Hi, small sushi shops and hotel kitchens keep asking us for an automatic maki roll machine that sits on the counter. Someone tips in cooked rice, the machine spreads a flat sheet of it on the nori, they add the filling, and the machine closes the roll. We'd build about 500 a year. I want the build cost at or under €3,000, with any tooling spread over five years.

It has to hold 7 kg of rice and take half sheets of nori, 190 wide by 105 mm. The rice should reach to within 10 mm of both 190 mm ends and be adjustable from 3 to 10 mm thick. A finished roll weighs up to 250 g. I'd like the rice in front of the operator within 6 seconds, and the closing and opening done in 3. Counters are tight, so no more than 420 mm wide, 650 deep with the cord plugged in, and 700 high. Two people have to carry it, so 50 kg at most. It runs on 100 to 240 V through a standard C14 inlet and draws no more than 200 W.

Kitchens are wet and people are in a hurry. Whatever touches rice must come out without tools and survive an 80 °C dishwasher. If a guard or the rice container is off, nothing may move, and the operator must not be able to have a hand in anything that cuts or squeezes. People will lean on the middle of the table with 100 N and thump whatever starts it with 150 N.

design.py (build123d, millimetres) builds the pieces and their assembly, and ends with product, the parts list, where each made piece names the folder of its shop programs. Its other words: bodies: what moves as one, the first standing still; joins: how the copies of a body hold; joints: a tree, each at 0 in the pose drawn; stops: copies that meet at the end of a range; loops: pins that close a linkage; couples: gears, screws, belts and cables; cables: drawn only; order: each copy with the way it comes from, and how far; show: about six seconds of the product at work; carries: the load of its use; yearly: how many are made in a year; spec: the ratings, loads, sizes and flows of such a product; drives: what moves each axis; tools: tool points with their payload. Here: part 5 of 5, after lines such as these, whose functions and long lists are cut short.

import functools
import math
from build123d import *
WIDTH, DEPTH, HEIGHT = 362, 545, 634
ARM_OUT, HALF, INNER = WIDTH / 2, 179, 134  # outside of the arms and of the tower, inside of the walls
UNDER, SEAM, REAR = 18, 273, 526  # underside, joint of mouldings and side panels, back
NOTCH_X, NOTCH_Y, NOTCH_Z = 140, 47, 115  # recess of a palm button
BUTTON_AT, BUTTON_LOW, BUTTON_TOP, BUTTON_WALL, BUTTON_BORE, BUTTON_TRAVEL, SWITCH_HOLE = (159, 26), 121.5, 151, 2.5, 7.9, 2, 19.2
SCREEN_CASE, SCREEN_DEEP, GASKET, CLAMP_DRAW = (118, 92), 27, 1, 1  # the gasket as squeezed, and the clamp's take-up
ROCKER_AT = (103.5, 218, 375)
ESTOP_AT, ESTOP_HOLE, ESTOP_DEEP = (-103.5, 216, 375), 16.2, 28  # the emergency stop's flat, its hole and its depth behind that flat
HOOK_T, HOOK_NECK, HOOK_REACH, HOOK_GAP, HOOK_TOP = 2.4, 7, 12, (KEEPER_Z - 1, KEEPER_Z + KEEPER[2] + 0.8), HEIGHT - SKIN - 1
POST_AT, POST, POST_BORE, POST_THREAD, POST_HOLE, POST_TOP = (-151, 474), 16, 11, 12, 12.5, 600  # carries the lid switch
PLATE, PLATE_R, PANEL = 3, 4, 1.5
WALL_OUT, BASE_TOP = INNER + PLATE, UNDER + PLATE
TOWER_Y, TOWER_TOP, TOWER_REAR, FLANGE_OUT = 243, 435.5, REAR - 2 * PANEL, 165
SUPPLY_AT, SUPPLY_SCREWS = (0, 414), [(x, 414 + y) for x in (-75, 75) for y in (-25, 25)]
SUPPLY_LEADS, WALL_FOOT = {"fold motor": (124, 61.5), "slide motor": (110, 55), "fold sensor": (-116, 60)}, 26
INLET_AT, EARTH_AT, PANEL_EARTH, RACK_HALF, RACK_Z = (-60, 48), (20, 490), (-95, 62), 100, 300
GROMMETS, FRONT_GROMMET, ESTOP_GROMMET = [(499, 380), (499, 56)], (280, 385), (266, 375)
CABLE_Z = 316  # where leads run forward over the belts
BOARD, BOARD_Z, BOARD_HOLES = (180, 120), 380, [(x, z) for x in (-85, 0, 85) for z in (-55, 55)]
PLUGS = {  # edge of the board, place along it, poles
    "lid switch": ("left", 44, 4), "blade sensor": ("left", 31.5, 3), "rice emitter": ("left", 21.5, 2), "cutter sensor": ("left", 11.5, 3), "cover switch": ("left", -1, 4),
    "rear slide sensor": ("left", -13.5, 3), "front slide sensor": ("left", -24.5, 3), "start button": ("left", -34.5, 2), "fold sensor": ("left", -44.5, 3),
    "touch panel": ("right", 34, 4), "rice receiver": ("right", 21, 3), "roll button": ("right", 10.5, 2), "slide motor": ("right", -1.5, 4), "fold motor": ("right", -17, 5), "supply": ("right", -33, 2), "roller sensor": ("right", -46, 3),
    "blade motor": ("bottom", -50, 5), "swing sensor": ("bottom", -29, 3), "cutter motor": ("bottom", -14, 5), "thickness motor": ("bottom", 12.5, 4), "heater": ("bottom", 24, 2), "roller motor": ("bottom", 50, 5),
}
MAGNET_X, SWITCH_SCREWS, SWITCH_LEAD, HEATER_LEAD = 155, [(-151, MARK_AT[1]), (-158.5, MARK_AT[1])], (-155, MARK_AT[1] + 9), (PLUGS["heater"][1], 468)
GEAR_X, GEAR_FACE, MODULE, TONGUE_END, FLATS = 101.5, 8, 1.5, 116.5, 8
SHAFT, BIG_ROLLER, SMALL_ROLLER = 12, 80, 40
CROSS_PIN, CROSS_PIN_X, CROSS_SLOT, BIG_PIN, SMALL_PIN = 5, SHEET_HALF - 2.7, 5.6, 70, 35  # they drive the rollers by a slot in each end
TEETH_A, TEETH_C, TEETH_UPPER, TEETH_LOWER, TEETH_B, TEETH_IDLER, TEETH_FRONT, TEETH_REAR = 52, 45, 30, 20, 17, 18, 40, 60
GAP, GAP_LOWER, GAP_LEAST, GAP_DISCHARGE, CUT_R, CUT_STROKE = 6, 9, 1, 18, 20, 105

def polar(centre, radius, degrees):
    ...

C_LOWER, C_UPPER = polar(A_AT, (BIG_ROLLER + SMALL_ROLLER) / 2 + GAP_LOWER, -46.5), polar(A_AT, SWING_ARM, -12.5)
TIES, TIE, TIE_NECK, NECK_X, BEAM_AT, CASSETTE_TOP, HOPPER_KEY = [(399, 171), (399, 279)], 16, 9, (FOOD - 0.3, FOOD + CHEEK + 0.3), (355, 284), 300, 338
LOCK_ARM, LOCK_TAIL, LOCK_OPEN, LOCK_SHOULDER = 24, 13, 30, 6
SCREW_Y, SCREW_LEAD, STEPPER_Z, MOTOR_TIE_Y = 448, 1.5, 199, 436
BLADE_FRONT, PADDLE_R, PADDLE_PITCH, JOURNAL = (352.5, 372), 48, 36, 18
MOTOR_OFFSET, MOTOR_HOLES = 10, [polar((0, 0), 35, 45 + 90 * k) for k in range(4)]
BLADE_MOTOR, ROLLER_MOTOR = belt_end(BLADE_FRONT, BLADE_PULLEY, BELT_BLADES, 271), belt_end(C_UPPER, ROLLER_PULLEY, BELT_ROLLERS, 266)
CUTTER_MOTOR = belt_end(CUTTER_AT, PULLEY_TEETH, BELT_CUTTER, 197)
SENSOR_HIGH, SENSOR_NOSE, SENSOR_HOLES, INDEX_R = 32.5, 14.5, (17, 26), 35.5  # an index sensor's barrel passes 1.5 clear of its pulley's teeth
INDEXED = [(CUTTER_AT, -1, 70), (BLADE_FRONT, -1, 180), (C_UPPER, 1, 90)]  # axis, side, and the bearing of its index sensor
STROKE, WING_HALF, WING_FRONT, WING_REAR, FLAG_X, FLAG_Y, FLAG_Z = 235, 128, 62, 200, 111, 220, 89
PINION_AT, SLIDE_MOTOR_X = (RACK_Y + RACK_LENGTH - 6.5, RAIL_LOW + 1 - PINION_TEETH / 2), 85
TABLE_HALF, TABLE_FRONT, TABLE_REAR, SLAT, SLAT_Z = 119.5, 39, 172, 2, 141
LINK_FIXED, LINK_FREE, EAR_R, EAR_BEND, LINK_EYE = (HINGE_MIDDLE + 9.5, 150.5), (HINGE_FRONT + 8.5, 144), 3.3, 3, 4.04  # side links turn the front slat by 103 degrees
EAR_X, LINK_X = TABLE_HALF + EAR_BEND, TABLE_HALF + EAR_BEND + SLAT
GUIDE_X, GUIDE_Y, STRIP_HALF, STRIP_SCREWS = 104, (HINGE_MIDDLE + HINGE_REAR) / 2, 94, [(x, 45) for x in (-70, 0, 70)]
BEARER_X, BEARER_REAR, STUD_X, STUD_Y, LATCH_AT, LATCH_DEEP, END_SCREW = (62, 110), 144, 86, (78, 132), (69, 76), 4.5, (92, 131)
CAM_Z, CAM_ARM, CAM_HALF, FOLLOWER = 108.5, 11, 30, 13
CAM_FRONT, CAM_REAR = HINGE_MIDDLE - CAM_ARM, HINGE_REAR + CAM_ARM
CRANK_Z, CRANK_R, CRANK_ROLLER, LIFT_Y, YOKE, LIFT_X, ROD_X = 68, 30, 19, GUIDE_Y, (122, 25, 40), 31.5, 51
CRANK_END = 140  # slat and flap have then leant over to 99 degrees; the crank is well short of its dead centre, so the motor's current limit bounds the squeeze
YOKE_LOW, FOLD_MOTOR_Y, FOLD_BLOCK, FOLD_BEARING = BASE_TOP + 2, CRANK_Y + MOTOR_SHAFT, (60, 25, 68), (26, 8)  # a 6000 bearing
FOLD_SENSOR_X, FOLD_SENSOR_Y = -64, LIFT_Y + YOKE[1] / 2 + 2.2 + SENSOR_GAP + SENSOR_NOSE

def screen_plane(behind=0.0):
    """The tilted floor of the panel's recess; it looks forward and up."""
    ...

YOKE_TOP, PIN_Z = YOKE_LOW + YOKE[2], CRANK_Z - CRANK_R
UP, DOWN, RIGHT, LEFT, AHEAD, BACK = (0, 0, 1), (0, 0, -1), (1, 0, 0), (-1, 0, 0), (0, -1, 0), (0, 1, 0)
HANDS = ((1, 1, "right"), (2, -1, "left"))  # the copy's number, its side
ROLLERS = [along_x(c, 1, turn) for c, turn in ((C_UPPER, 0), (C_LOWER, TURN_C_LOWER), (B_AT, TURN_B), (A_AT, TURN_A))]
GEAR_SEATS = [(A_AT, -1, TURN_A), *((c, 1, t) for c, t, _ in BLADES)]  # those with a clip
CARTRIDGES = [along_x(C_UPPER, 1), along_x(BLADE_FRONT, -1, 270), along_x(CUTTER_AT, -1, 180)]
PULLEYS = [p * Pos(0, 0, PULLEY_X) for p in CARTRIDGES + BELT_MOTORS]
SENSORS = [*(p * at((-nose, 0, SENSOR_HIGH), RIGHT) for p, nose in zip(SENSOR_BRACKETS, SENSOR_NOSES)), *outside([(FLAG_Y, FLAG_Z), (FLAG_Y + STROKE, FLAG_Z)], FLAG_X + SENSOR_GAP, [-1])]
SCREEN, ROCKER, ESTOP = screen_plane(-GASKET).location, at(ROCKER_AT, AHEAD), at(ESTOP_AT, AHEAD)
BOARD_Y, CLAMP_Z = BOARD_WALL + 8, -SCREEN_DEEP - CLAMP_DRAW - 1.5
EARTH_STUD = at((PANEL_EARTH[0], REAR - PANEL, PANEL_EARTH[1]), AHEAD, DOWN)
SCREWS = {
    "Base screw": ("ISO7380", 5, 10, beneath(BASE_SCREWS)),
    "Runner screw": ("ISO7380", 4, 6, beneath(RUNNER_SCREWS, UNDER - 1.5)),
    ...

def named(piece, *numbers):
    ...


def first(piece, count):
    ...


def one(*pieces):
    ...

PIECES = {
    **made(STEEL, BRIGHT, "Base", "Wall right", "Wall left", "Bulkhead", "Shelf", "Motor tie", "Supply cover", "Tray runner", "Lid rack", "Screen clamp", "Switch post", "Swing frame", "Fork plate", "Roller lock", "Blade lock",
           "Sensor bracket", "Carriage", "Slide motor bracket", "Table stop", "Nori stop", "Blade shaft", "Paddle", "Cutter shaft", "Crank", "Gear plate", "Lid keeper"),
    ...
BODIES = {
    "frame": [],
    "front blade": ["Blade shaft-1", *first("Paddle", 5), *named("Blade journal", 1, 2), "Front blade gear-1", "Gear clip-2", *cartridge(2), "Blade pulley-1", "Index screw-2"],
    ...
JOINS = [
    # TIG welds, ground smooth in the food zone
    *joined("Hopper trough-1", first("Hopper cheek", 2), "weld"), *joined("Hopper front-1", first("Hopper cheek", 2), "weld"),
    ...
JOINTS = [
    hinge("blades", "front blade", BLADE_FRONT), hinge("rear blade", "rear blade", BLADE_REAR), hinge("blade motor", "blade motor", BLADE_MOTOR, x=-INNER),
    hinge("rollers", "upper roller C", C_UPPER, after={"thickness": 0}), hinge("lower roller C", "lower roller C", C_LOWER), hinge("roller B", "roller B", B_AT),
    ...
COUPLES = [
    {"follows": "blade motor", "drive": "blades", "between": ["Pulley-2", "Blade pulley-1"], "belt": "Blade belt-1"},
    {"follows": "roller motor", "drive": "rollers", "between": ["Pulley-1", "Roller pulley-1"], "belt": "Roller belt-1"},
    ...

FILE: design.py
LOOPS = [
    {"between": ["upper roller C", "sun gear"], "at": [-GEAR_X - GEAR_FACE / 2, C_UPPER[0] + FLATS / 2, C_UPPER[1]], "axis": RIGHT},
    {"between": ["swing", "thickness nut"], "type": "slot", "at": [0, SCREW_Y, C_UPPER[1]], "axis": RIGHT, "along": BACK},
    {"between": ["lifter", "crank"], "type": "slot", "at": [0, LIFT_Y + 10, PIN_Z], "axis": BACK, "along": RIGHT},
    {"between": ["lifter", "middle slat"], "type": "slot", "at": [LIFT_X + 2, CAM_FRONT, CAM_Z], "axis": RIGHT, "along": BACK},
    {"between": ["lifter", "rear flap"], "type": "slot", "at": [LIFT_X + 2, CAM_REAR, CAM_Z], "axis": RIGHT, "along": BACK},
    {"between": ["right link", "front slat"], "at": [LINK_X + 1, *LINK_FREE], "axis": RIGHT},
    {"between": ["left link", "front slat"], "at": [-LINK_X - 1, *LINK_FREE], "axis": RIGHT},
]


def put(copies, way=UP, travel=60):
    return {"put": [copies] if isinstance(copies, str) else list(copies), "from": list(way), "travel": travel}


def thread_in(copies, *moves):
    """A way in of several straight moves, from its place outward."""
    return {"put": [copies] if isinstance(copies, str) else list(copies), "path": [list(move) for move in moves]}


def drive_in(name, *numbers):
    """Steps for these screws of a set, or all of it, each from the side of its head."""
    _, _, length, places = SCREWS[name]
    ways = {}
    for n in numbers or range(1, len(places) + 1):
        ways.setdefault(pointing(Plane(places[n - 1]).z_dir), []).append(f"{name}-{n}")
    return [put(names, way, length + 1) for way, names in ways.items()]


def both(piece, travel, *numbers, inward=False):
    """Copies on the right and as many on the left, each from its own side."""
    half = len(numbers) // 2
    return [put(named(piece, *some), LEFT if (k == 1) != inward else RIGHT, travel) for k, some in enumerate((numbers[:half], numbers[half:]))]


def pointing(vector):
    return tuple(round(v, 4) + 0.0 for v in vector)


def group(name, *steps):
    return {"group": name, "steps": list(steps)}


def cartridge_steps(n, out):
    """The cross pin is pressed first, with the bare shaft in a V-block. The spindle then stands on its jaw, and a sleeve presses each bearing on by its inner ring."""
    inside, (inner, outer) = tuple(-v for v in out), ([f"Bearing outer ring-{k}", f"Bearing inner ring-{k}"] for k in (2 * n - 1, 2 * n))
    return [group(f"spindle {n}", put(f"Drive shaft-{n}"), put(f"Coupling jaw-{n}", inside, 9), put(f"Jaw pin-{n}", pointing(Plane(CARTRIDGES[n - 1]).y_dir), 22)),
            group(f"housing {n}", put(f"Drive housing-{n}"), put(inner, inside, 14), put(f"Lip seal-{n}", inside, 14)),
            group(f"cartridge {n}", put(f"@spindle {n}"), put(f"@housing {n}", out, 48), put(f"Bearing spacer-{n}", out, 36), put(outer, out, 28)), put(f"@cartridge {n}", out, 30)]


def cam_steps(n, way):
    return [put(f"Cam shim-{n}", way, 5), put(f"Cam bearing-{n}", way, 8), *drive_in("Cam screw", n)]


def gear_steps(gear, n):
    _, s, turn = GEAR_SEATS[n - 1]
    return [put(gear, (s, 0, 0), 35), put(f"Gear clip-{n}", (0, *(round(v, 4) for v in polar((0, 0), -1, turn))), 9)]


def blade_steps(n, paddles, gear):
    return group(f"blade {n}", put(f"Blade shaft-{n}"), *(put(f"Paddle-{k}", RIGHT, 200) for k in paddles), *both("Blade journal", 32, 2 * n - 1, 2 * n), *gear_steps(gear, 1 + n))


def roller_steps(n, drum, shaft, pins):
    return [put(drum), put(shaft, RIGHT, 225), put(pins, pointing(Plane(ROLLERS[n - 1]).x_dir), BIG_PIN + 10)]


SCREEN_OUT = tuple(round(v, 4) for v in screen_plane().z_dir)
ORDER = [
    put("Base-1"), put(first("Tray runner", 2), DOWN, 20), *drive_in("Runner screw"), put(first("Guide rod", 2), UP, 10), *drive_in("Rod screw"),
    group("lifter", put("Lift yoke-1"), put(first("Lift board", 2), UP, 20), *drive_in("Lift board screw"), *drive_in("Yoke flag screw")), put("@lifter", UP, 85),
    group("fold drive", put("Fold motor bracket-1"), put(one("Fold motor", "Fold motor shaft"), BACK, 40), *drive_in("Fold motor screw"),
          put(one("Fold bearing outer ring", "Fold bearing inner ring"), AHEAD, 23), put("Crank key-1", DOWN, 4), put("Crank-1", AHEAD, 15), *drive_in("Crank screw"),
          put("Crank shim-1", AHEAD, 5), put("Crank bearing-1", AHEAD, 8), put("Crank pin-1", AHEAD, 18)), put("@fold drive", BACK, 90),
    group("slide drive", put("Slide motor bracket-1"), put(one("Slide motor", "Slide motor shaft"), LEFT, 30), *drive_in("Slide motor screw"), put("Pinion-1", RIGHT, 20), *drive_in("Pinion screw")), put("@slide drive"),
    *drive_in("Floor screw"), *drive_in("Pedestal screw"), put(first("Supply spacer", 4), UP, 10), put("Power supply-1"), *drive_in("Supply screw"), put("Earth lug-1", UP, 10), put("Earth washer-1", UP, 10), *drive_in("Earth screw"),
    group("supply cover", put("Supply cover-1"), *both("Clinch nut", 4, 4, 5, 6, 7, inward=True), put(first("Cover grommet", 3), AHEAD, 6), put("Cover strip-1", BACK, 6)), put("@supply cover", UP, 60),
    put("Sensor bracket-1"), *drive_in("Bracket screw", 1, 2), put("Proximity sensor-1", BACK, 20), put("Sensor nut-1", BACK, 25),
    group("right wall", put("Wall right-1"), put(first("Base nut", 8)[4:], UP, 4), put(first("Rail nut", 4), RIGHT, 4), put("Cover pin-1", AHEAD, 6),
          put(named("Cover magnet", 1, 2), AHEAD, 5), put(named("Grommet", 1, 2, 5), RIGHT, 8), put(one("Roller motor", "Roller motor shaft"), LEFT, 42), *drive_in("Motor screw", 1, 2, 3, 4),
          put("Lower rail-1", LEFT, 10), *drive_in("Lower rail screw", 1, 2, 3, 4)), put("@right wall", RIGHT, 150),
    group("left wall", put("Wall left-1"), put(first("Base nut", 4), UP, 4), put(first("Rail nut", 8)[4:], LEFT, 4), put("Cover pin-2", AHEAD, 6),
          put("Switch post-1", UP, 10), put("Post screw-1", DOWN, 21), put("Lid switch-1", UP, 23),
          put(named("Cover magnet", 3, 4), AHEAD, 5), put(named("Grommet", 3, 4, 6), LEFT, 8), put(one("Blade motor", "Blade motor shaft"), RIGHT, 42), put(one("Cutter motor", "Cutter motor shaft"), RIGHT, 42),
          *drive_in("Motor screw", *range(5, 13)), put("Lower rail-2", RIGHT, 10), *drive_in("Lower rail screw", 5, 6, 7, 8)), put("@left wall", LEFT, 150),
    *drive_in("Base screw"), *drive_in("Supply cover screw"), {"put": ["Cover seal-1"], "in_place": "poured"}, put(first("Foot", 4), DOWN, 17),
    put(named("Foot nut", 1, 3), UP, 12), *(thread_in(nut, (0, 0, 12), (0, 45, 0)) for nut in named("Foot nut", 2, 4)),
    group("carriage", put("Carriage-1"), put("Rack-1", DOWN, 10), *drive_in("Rack screw"), put(one("Table latch", "Latch pin"), DOWN, 10)), put("@carriage"), put(first("Upper rail", 2), UP, 20), *drive_in("Upper rail screw"),
    put(named("Proximity sensor", 6, 7), LEFT, 28), put(named("Sensor nut", 6, 7), LEFT, 18),
    put("Motor tie-1", UP, 260), *drive_in("Motor tie screw"), put("Sensor bracket-2"), *drive_in("Bracket screw", 3, 4), put("Proximity sensor-2", LEFT, 20), put("Sensor nut-2", LEFT, 25),
    group("swing", put("Swing frame-1"), put(first("Fork plate", 2), BACK, 10), *both("Swing bush", 6, 1, 2),
          *(step for piece in ("Lock stop pin", "Roller lock", "Lock washer", "Lock pivot screw") for step in both(piece, 9, 1, 2, inward=True))), put("@swing", AHEAD, 200),
    group("trunnion", put("Trunnion nut-1"), put("Lead nut-1", DOWN, 12), *drive_in("Lead nut screw")), put("@trunnion", BACK, 24),
    put(one("Thickness motor", "Thickness screw"), DOWN, 52), *drive_in("Stepper screw"),
    group("bulkhead", put("Bulkhead-1"), *both("Clinch nut", 4, 8, 9, 10, 11, inward=True), put(named("Clinch nut", 12, 13), BACK, 4)),
    put("@bulkhead", AHEAD, 300), *drive_in("Bulkhead screw"), put(first("Tie rod", 2), AHEAD, 410), *drive_in("Tie screw"),
    *cartridge_steps(1, RIGHT), *cartridge_steps(2, LEFT), *cartridge_steps(3, LEFT), put("Pivot boss-1", LEFT, 15), *drive_in("Housing screw"),
    group("shelf", put("Shelf-1"), *both("Clinch nut", 4, *range(14, 22), inward=True), put(first("Small clinch nut", 4), DOWN, 4),
          put("Lead grommet-1", UP, 6), put(first("Board standoff", 6), AHEAD, 10), put("Controller-1", BACK, 10), *drive_in("Board screw"), put(first("Heater spacer", 4), UP, 10),
          group("heater", put("Heater plate-1"), put("Heater mat-1", DOWN, 10)), put("@heater", UP, 10), *drive_in("Heater screw")), put("@shelf", UP, 160), *drive_in("Shelf screw"),
    group("touch panel", put(one("Touch panel", "Touch glass")), put("Panel gasket-1", tuple(-v for v in SCREEN_OUT), 30)),
    group("fascia", put("Fascia-1"), thread_in("@touch panel", [28 * v for v in SCREEN_OUT], (0, -25, 0)), put("Screen clamp-1", tuple(-v for v in SCREEN_OUT), 28), *drive_in("Clamp screw"), put(one("Mains switch", "Mains rocker"), AHEAD, 30),
          put("Emergency stop-1", AHEAD, 30), put("Emergency stop nut-1", BACK, 28)),
    put("@fascia", AHEAD, 70), *drive_in("Fascia screw"), put("Deck-1", UP, 180), *drive_in("Deck screw"),  # a long driver reaches them through the walls' rear flanges and the base
    *(put(f"Pulley key-{n}", pointing(-Plane(place).y_dir), 4) for n, place in enumerate(PULLEYS, 1)),
    put(one("Roller pulley", "Pulley"), RIGHT, 24), put([*one("Blade pulley", "Cutter pulley"), *named("Pulley", 2, 3)], LEFT, 24), *drive_in("Pulley screw"), *drive_in("Index screw"), *drive_in("Cutter flag screw"),
    {"put": one("Roller belt", "Blade belt", "Cutter belt"), "in_place": "wound"},  # with the motor slid forward, each is hung on its pulley and slipped over the driven one
    put(named("Sensor bracket", 3, 4), LEFT), put("Sensor bracket-5", RIGHT), *drive_in("Bracket screw", *range(5, 11)),
    *(thread_in(f"{piece}-{n}", (0, *polar((0, 0), 25, way)), (s * 30, 0, 0)) for n, (_, s, way) in ((3, INDEXED[0]), (5, INDEXED[2])) for piece in ("Proximity sensor", "Sensor nut")),
    thread_in("Proximity sensor-4", (0, -20, 0), (0, 0, 20), (0, 15, 0), (-30, 0, 0)), thread_in("Sensor nut-4", (0, -25, 0), (-30, 0, 0)),
    put("Rice receiver-1", RIGHT, 14), put("Rice emitter-1", LEFT, 14), *both("Sensor nut", 25, 8, 9), put("Cover switch-1", AHEAD, 10), *drive_in("Switch screw"),
    put(named("Wire saddle", 1, 2, 3, 6), RIGHT, 5), put(named("Wire saddle", 4, 5, 7), LEFT, 5), *both("Standoff washer", 5, 1, 2, 3, 4), *both("Panel standoff", 6, 1, 2, 3, 4),
    *(step for n, hand, way in ((1, "right", RIGHT), (2, "left", LEFT)) for step in (
        group(f"{hand} arm", put(f"Arm {hand}-1"), put([f"Push switch-{n}", f"Switch plunger-{n}"], UP, 32), put(f"Switch nut-{n}", DOWN, 28), put(f"Button {hand}-1", UP, 22)), put(f"@{hand} arm", way, 60))),
    *drive_in("Arm screw"),
    group("apron", put("Apron-1"), put(first("Clinch nut", 3), UP, 4)), put("@apron", AHEAD, 60), *drive_in("Apron screw"),
    put("Side panel right-1", RIGHT, 40), put("Side panel left-1", LEFT, 40), *drive_in("Panel screw"), *drive_in("Skirt screw"),
    group("lid rack", put("Lid rack-1"), put(named("Rack nut", 1, 2), AHEAD, 15)),
    group("rear panel", put("Rear panel-1"), put("Mains inlet-1", AHEAD, 10), *drive_in("Inlet screw"), *drive_in("Earth stud"), *(put(c, AHEAD, 10) for c in ("Earth lug-2", "Earth washer-2", "Earth nut-1")),
          put("@lid rack", BACK, 12), put(named("Rack nut", 3, 4), AHEAD, 10)), put("@rear panel", BACK, 45), *drive_in("Rear screw"),
    # The parts that are washed. Each cartridge has an index sensor, on which the controller parks it with its slot in line with the way out.
    put("Crumb tray-1", AHEAD, 340),
    group("upper roller C", *roller_steps(1, "Roller C-1", "Drive roller shaft-1", named("Roller pin", 1, 2))),
    group("lower roller C", *roller_steps(2, "Roller C-2", "Roller shaft-1", named("Roller pin", 3, 4))),
    group("roller B", *roller_steps(3, "Roller B-1", "Roller shaft-2", named("Roller pin", 5, 6))),
    *(group(f"{hand} frame", put(f"Cassette {hand}-1"), put(f"Beam window-{n}", (-s, 0, 0), 12)) for n, s, hand in HANDS),
    *(group(f"idler {n}", put(f"Idler pin-{n}"), put(f"Idler gear-{n}", RIGHT, 12)) for n in (1, 2)),
    group("gear plate", put("Gear plate-1"), put(first("Plate post", 3), LEFT, 5), put("@idler 1", LEFT, 5), put("@idler 2", LEFT, 5), *drive_in("Idler screw")),
    group("cutter", put("Cutter shaft-1"), put("Cutter blade-1", AHEAD, 10), *drive_in("Blade screw")),
    group("stripper", put("Cassette bottom-1"), *both("Stripper pin", 10, 1, 2)),
    group("cassette", put("@left frame"), put("Cassette back-1", RIGHT, 10), *(put(f"@{name}", RIGHT, 30) for name in ("stripper", "upper roller C", "lower roller C", "roller B", "cutter")),
          put(first("Cassette thumb screw", 3), LEFT, 21), put("@right frame", RIGHT, 30), put(one("Roller gear", "Lower roller gear", "Gear B"), RIGHT, 17), put("@gear plate", RIGHT, 28), put(first("Plate thumb screw", 3), RIGHT, 36),
          put("Gear C-1", LEFT, 10), put("Gear thumb screw-1", LEFT, 11)), put("@cassette", AHEAD, 210),
    group("roller A", *roller_steps(4, "Roller A-1", "Roller A shaft-1", first("Roller A pin", 2)), *gear_steps("Gear A-1", 1), *both("Roller journal", 12, 1, 2)),
    {**put("@roller A", AHEAD, 160), "aside": {lock: [0, 0, -17] for lock in first("Roller lock", 2)}},  # the locks are swung open, which drops their hooks so far
    group("middle slat", put("Slat stiffener-1"), put("Cam bracket-1", DOWN, 10), put("Middle slat-1", UP, 10), put("Cam bar-1", DOWN, 15), *cam_steps(1, RIGHT), *cam_steps(2, LEFT)),
    group("rear flap", put("Slat stiffener-2"), put("Cam bracket-2", DOWN, 10), put("Rear flap-1", UP, 10), put("Cam bar-2", DOWN, 15), *cam_steps(3, RIGHT), *cam_steps(4, LEFT), put("Nori stop-1", UP, 10), put(first("Stop thumb screw", 2), UP, 6)),
    group("front slat", put("Front slat-1"), put("Link bail-1", DOWN, 20), put("Edge strip-1", DOWN, 10), *drive_in("Strip screw")),
    *(group(f"{hand} bearer", put(f"Bearer {hand}-1"), put(f"Table stop-{n}", AHEAD, 6), *drive_in("End screw", n)) for n, _, hand in HANDS),

    group("table", put("Fixed slat-1"), put("@middle slat", AHEAD, 20), put("@rear flap", BACK, 20), put("@front slat", AHEAD, 20), *both("Hinge pin", 26, 1, 2, 3, 4, 5, 6), *both("Side link", 6, 1, 2),
          put(first("Link nut", 2), UP, 8), *both("Link pin", 7, 1, 2, 3, 4),
          *(put(f"@{hand} bearer", DOWN, 25) for _, _, hand in HANDS), put(first("Nori guide", 2), UP, 10), *drive_in("Guide screw"), put(first("Table stud", 4), DOWN, 10)),
    {**put("@table", AHEAD, 190), "aside": {"Latch pin-1": [0, 0, -LATCH_DEEP - 0.2]}},
    group("lower hopper", put("Hopper trough-1"), *both("Hopper cheek", 10, 1, 2), put("Hopper front-1", AHEAD, 40), put(first("Baulk pin", 2), LEFT, 10)), put("@lower hopper", UP, 190),
    blade_steps(1, range(1, 6), "Front blade gear-1"), blade_steps(2, range(6, 10), "Rear blade gear-1"),
    group("blades", put("@blade 1"), put("@blade 2", BACK, 40)), put("@blades", UP, 140),
    thread_in(first("Blade lock", 2), (0, -7, 0), (0, 0, 100)), *(thread_in(f"Blade lock screw-{n}", (s * 7, 0, 0), (0, 0, 100)) for n, s in ((1, 1), (2, -1))),
    put("Hopper liner-1", UP, 80), put("Hopper-1", UP, 170),
    group("lid", put("Lid-1"), put("Lid actuator-1", DOWN, 10), *drive_in("Actuator screw"), put(first("Lid keeper", 4), DOWN, 10), *drive_in("Keeper screw")), thread_in("@lid", (HOOK_REACH + 1, 0, 0), (0, 0, 20)),
    *(group(f"catch {n}", put(f"Cover catch-{n}"), put(named("Small clinch nut", 3 + 2 * n, 4 + 2 * n), way, 4)) for n, way in ((1, LEFT), (2, RIGHT))),
    group("guard", put("Cutter guard-1"), put(named("Small clinch nut", 9, 10, 11), BACK, 4)),
    group("front cover", put("Front cover-1"), put("@guard", BACK, 50), *drive_in("Label screw"), put("@catch 1", BACK, 35), put("@catch 2", BACK, 35), *drive_in("Catch screw"),
          put("Cover actuator-1", BACK, 10), *drive_in("One-way screw")), put("@front cover", AHEAD, 70),
]


def cable(d, *corners, finish="black rubber"):
    """A fixed run through these corners, each rounded to a little over three diameters."""
    points, through = [Vector(c) for c in corners], []
    ways = [(b - a).normalized() for a, b in zip(points, points[1:])]
    stations = [(points[0], ways[0])]
    for point, before, after in zip(points[1:], ways, ways[1:]):
        reach = 3.2 * d * math.tan(math.radians(before.get_angle(after)) / 2)
        stations += [(point - before * reach, before), (point + after * reach, after)]
    for point, way in [*stations, (points[-1], ways[-1])]:
        if not through or math.dist(point, through[-1][1]) > 1:
            through.append(["frame", [round(v, 1) for v in point], [round(v, 3) for v in way]])
    return {"d": d, "finish": finish, "through": through}


def from_side(plug, d, grommet_z, lane, *corners):
    """From a plug on the board's left or right edge, through the upper grommet, to its lane in the side bay."""
    edge, place, _ = PLUGS[plug]
    s, z = (1 if edge == "right" else -1), BOARD_Z + place
    return cable(d, (s * BOARD[0] / 2, PLUG_Y, z), (s * 98, PLUG_Y, z), (s * 124, BAY_Y, grommet_z), (s * lane, BAY_Y, grommet_z), *corners)


def under_cover(lead, lane, y):
    """In from its lane, and forward through its grommet in the supply cover as far as y."""
    x, z = SUPPLY_LEADS[lead]
    return (lane, BAY_Y, z), (x, BAY_Y, z), (x, y, z)


def from_below(plug, d, turn_z, *corners):
    x = PLUGS[plug][1]
    return cable(d, (x, PLUG_Y, BOARD_Z - BOARD[1] / 2), (x, PLUG_Y, turn_z), *corners)


PLUG_Y, BAY_Y, RISER_Y, TERMINAL_Y, BUTTON_END = BOARD_Y + 4.5, GROMMETS[0][0], FRONT_GROMMET[0], SUPPLY_AT[1] + 37, NOTCH_Z - 28.1
# Rails: 230 V, 1 A from the fused inlet through the two-pole rocker to the supply; one earth wire goes to a screw of its own in the base,
#   another to a stud in the rear panel. The side panels and the apron are bonded to the base on bare screw seats.
#   24 V, 8.4 A from the supply to the controller, fused 10 A. From it, fused 1 A: touch panel, sensors and the 5 V, 0.5 A converter of the logic; fused 2 A: the heater.
#   24 V motor rail, 6.1 A at most, behind two relays in series. Each coil is fed through one contact of the emergency stop, one channel of the cover switch and one of the lid switch.
#   Both switches have leads of four cores, and the cover switch's goes by way of the stop:
#   pressing the stop or taking off the front cover, the lid or the hopper, like the rocker, cuts all drives. The rail is charged through 68 ohms before the relays close,
#   and the processor reads both channels, the rail and the link between the relays, so it finds a stuck reed or a welded contact.
#   24 V two-hand rail, 3.3 A at most, from the motor rail through two MOSFETs in series, each held on by one palm button and by nothing else. It feeds the rollers, the cutter, the fold and the slide,
#   so letting go of either button stops them, shutting or opening; the slide then finds its place again at an end sensor. The processor reads both buttons, the link and the rail: it finds a shorted MOSFET, and wants both pressed within 0.5 s.
# Roller, blade, cutter and fold motors, 2.1, 2.2, 2.1 and 2.7 A peak, each fused 3 A like its plug: built-in speed controls with current limits, five cores (rail, 0 V, speed, direction, Hall pulses).
#   Of rollers, cutter and fold only one runs at a time, and the heater is off while motors run: with blades, steppers and 0.5 A for the rest, the supply gives 6.65 A at most.
# Slide and thickness steppers, 1.5 and 1.3 A a phase, 0.6 A each from the rail: a DRV8825 module each, four cores. Heater, 1.25 A: a MOSFET, two cores.
# Seven inductive sensors and the rice beam's receiver: pulled-up inputs, three cores. Emitter and buttons: two cores. Touch panel: RS-485 and 24 V.
CABLES = [
    cable(5, (INLET_AT[0], REAR - PANEL - 36, 42), (INLET_AT[0], 471, 42), (85, 471, 42), (108, BAY_Y, 42), (156, BAY_Y, 42), (156, RISER_Y, 42), (156, RISER_Y, 369), (ROCKER_AT[0], RISER_Y, 369), (ROCKER_AT[0], ROCKER_AT[1] + 19, 369)),
    cable(5, (ROCKER_AT[0], ROCKER_AT[1] + 19, 381), (ROCKER_AT[0], RISER_Y, 381), (162, RISER_Y, 381), (162, RISER_Y, 48.5), (162, BAY_Y, 48.5), (30, BAY_Y, 48.5), (30, TERMINAL_Y, 52)),
    cable(2.5, (INLET_AT[0] + 8, REAR - PANEL - 36, 56), (INLET_AT[0] + 8, 479, 56), (-30, 479, 56), (-14, EARTH_AT[1], BASE_TOP + 2.2), (EARTH_AT[0] - 16, EARTH_AT[1], BASE_TOP + 2.2), finish="green plastic"),
    cable(2.5, (INLET_AT[0] - 8, REAR - PANEL - 36, 56), (INLET_AT[0] - 8, 479, 56), (PANEL_EARTH[0], 479, 56), (PANEL_EARTH[0], 500, 33), (EARTH_STUD * Pos(29, 0, 2.2)).position, (EARTH_STUD * Pos(16, 0, 2.2)).position, finish="green plastic"),
    from_side("supply", 5, 370.5, 155, (155, BAY_Y, 68), (0, BAY_Y, 68), (0, TERMINAL_Y, 52)),
    from_side("fold motor", 4.5, 376.5, 160, *under_cover("fold motor", 160, FOLD_MOTOR_Y + 75), (29, FOLD_MOTOR_Y + 75, CRANK_Z - MOTOR_OFFSET)),
    from_side("slide motor", 4, 382, 165, *under_cover("slide motor", 165, 330), (35, 330, PINION_AT[1]), (35, PINION_AT[0] + 21, PINION_AT[1])),
    from_side("roll button", 3, 386.5, 169, (169, BAY_Y, 66), (169, 120, 66), (BUTTON_AT[0], 70, 66), (*BUTTON_AT, 66), (*BUTTON_AT, BUTTON_END)),
    from_side("rice receiver", 3, 390.5, 173, (173, BAY_Y, CABLE_Z), (173, BEAM_AT[0], CABLE_Z), (173, *BEAM_AT), (INNER + 26, *BEAM_AT)),
    from_side("touch panel", 4.5, 396, 155, (155, RISER_Y, 396), (30, RISER_Y, 399), (SCREEN * Pos(30, 33, -SCREEN_DEEP)).position),
    from_side("roller sensor", 3, 365, 150.5, (150.5, BAY_Y, CABLE_Z), (WALL_OUT + SENSOR_HIGH, C_UPPER[0], CABLE_Z), (SENSORS[4] * Pos(0, 0, 40)).position),
    from_side("lid switch", 3.5, 397, -POST_AT[0], (*POST_AT, 397), (*POST_AT, POST_TOP - 22)),
    from_side("blade sensor", 3, 393, WALL_OUT + SENSOR_HIGH, *((-WALL_OUT - SENSOR_HIGH, y, z) for y, z in ((440, 400), (272, 400), (272, BLADE_FRONT[1]))), (SENSORS[3] * Pos(0, 0, 40)).position),
    from_side("rice emitter", 3, 389, 173.5, (-173.5, BAY_Y, CABLE_Z), (-173.5, BEAM_AT[0], CABLE_Z), (-173.5, *BEAM_AT), (-INNER - 26, *BEAM_AT)),
    from_side("cutter sensor", 3, 385, 170, (-170, BAY_Y, CABLE_Z), (-170, (SENSORS[2] * Pos(0, 0, 70)).position.Y, CABLE_Z), *((SENSORS[2] * Pos(0, 0, d)).position for d in (70, 40))),
    from_side("cover switch", 3.5, 381, 166.5, (-166.5, BAY_Y, CABLE_Z), (-166.5, ESTOP_GROMMET[0], CABLE_Z), (-166.5, ESTOP_GROMMET[0], ESTOP_AT[2] + 4),
              (ESTOP_AT[0], ESTOP_GROMMET[0], ESTOP_AT[2] + 4), (ESTOP_AT[0], ESTOP_AT[1] + ESTOP_DEEP, ESTOP_AT[2] + 4)),  # as far as the emergency stop
    cable(3.5, (ESTOP_AT[0], ESTOP_AT[1] + ESTOP_DEEP, ESTOP_AT[2] - 4), (ESTOP_AT[0], ESTOP_GROMMET[0], ESTOP_AT[2] - 4), (SWITCH_LEAD[0], ESTOP_GROMMET[0], ESTOP_AT[2] - 4),
          (SWITCH_LEAD[0], ESTOP_GROMMET[0], SWITCH_LEAD[1]), (SWITCH_LEAD[0], TOWER_Y, SWITCH_LEAD[1])),  # and on to the cover switch
    from_side("rear slide sensor", 3, 377, 163, (-163, BAY_Y, FLAG_Z), (-163, FLAG_Y + STROKE, FLAG_Z), (SENSORS[6] * Pos(0, 0, 40)).position),
    from_side("front slide sensor", 3, 373, 159.5, (-159.5, BAY_Y, 62), (-164, FLAG_Y, 62), (-164, FLAG_Y, FLAG_Z), (SENSORS[5] * Pos(0, 0, 40)).position),
    from_side("start button", 3, 369, 156, (-156, BAY_Y, 67), (-BUTTON_AT[0], BUTTON_AT[1], 67), (-BUTTON_AT[0], BUTTON_AT[1], BUTTON_END)),
    from_side("fold sensor", 3, 365, 152.5, *under_cover("fold sensor", -152.5, 190), (FOLD_SENSOR_X, 190, BASE_TOP + SENSOR_HIGH), (SENSORS[0] * Pos(0, 0, 40)).position),
    from_below("blade motor", 4.5, BLADE_MOTOR[1] + 23),
    from_below("cutter motor", 4.5, CUTTER_MOTOR[1], (-36, 492, CUTTER_MOTOR[1])),
    from_below("roller motor", 4.5, ROLLER_MOTOR[1] + 24),
    from_below("thickness motor", 4, 290, (12.5, 492, 240), (12.5, 492, 180), (8, SCREW_Y + 21, 180)),
    from_below("swing sensor", 3, 290, (-29, MOTOR_TIE_Y, 290), (-66, MOTOR_TIE_Y, 290), (-66, MOTOR_TIE_Y, STEPPER_Z + PLATE + SENSOR_HIGH), (SENSORS[1] * Pos(0, 0, 40)).position),
    from_below("heater", 3, 288, (*HEATER_LEAD, 288), (*HEATER_LEAD, 313), (HEATER_LEAD[0], 446, 313)),
]
SHEET_TURN = round(math.degrees(100 / (SMALL_ROLLER / 2)) * TEETH_B / TEETH_UPPER)  # for a sheet of 100
product = {
    "name": "Automatic maki sushi roll machine",
    "yearly": 500,
    "pieces": PIECES,
    "bodies": BODIES,
    "joins": JOINS,
    "joints": JOINTS,
    "stops": [{"joint": "slide", "at": end, "between": one("Carriage", "Upper rail")} for end in (0, STROKE)]
    + [{"joint": f"{hand} lock", "at": end, "between": [f"Roller lock-{n}", f"Lock stop pin-{n}"]} for n, _, hand in HANDS for end in (0, LOCK_OPEN)],
    "loops": LOOPS,
    "couples": COUPLES,
    "drives": [  # motors of 3000 rpm; the belts gear the blades down by 2 and the rollers by 1.5; 260 N at the thickness nut is 275 N at roller A
        {"joint": "blades", "by": one("Blade motor", "Blade motor shaft"), "rated": 6, "peak": 8, "speed": 180},
        {"joint": "rollers", "by": one("Roller motor", "Roller motor shaft"), "rated": 4.8, "peak": 6, "speed": 240},
        {"joint": "thickness", "by": one("Thickness motor", "Thickness screw"), "rated": 260, "peak": 320, "speed": 4},
        {"joint": "cutter", "by": one("Cutter motor", "Cutter motor shaft"), "rated": 1.4, "peak": 2.1, "speed": 900},
        {"joint": "slide", "by": one("Slide motor", "Slide motor shaft"), "rated": 50, "peak": 80, "speed": 200},
        {"joint": "fold", "by": one("Fold motor", "Fold motor shaft"), "rated": 5, "peak": 8, "speed": 180},
    ],
    "tools": [{"on": "Fixed slat-1", "at": [0, GUIDE_Y, SLAT_Z + SLAT], "payload_kg": 0.25}],
    "carries": [{"on": ["Hopper-1"], "newtons": 70}],
    "cables": CABLES,
    "order": ORDER,
    "show": [
        {"move": {"start button": BUTTON_TRAVEL, "roll button": BUTTON_TRAVEL}, "seconds": 0.2},
        {"move": {"slide": STROKE, "thickness": -4, "rollers": 0, "blades": 120}, "seconds": 1.4},
        {"move": {"slide": STROKE - 100, "thickness": -4, "rollers": SHEET_TURN, "blades": 330}, "seconds": 1.2, "steady": True},
        {"move": {"cutter": -CUT_STROKE}, "seconds": 0.2},  # the edge waits just past roller B while the table draws the sheet's tail away
        {"move": {"slide": STROKE - 130}, "seconds": 0.3},
        {"move": {"cutter": 0}, "seconds": 0.2},
        {"move": {"slide": 0, "thickness": 0, "rollers": SHEET_TURN}, "seconds": 0.9},  # the slide, too, runs only while both buttons are held
        {"move": {"start button": 0, "roll button": 0}, "seconds": 0.2},
        {"move": {"start button": BUTTON_TRAVEL, "roll button": BUTTON_TRAVEL}, "seconds": 0.2},
        {"move": {"fold": CRANK_END}, "seconds": 1.1},
        {"move": {"fold": 0}, "seconds": 1.0},
        {"move": {"start button": 0, "roll button": 0}, "seconds": 0.2},
    ],
    "spec": {
        "size": [WIDTH, DEPTH, HEIGHT], "grams": 45000, "volts": 230, "watts": 200,
        "hot": {"Heater mat-1": 65},  # it keeps the trough's floor at 60 C, and only slows the rice's cooling
        "loads": [{"on": "Roller A-1", "newtons": 200, "way": [0, -0.2, 1]}, {"on": "Fixed slat-1", "newtons": 100, "way": DOWN}, {"on": "Button left-1", "newtons": 150, "way": DOWN}],
    },
}
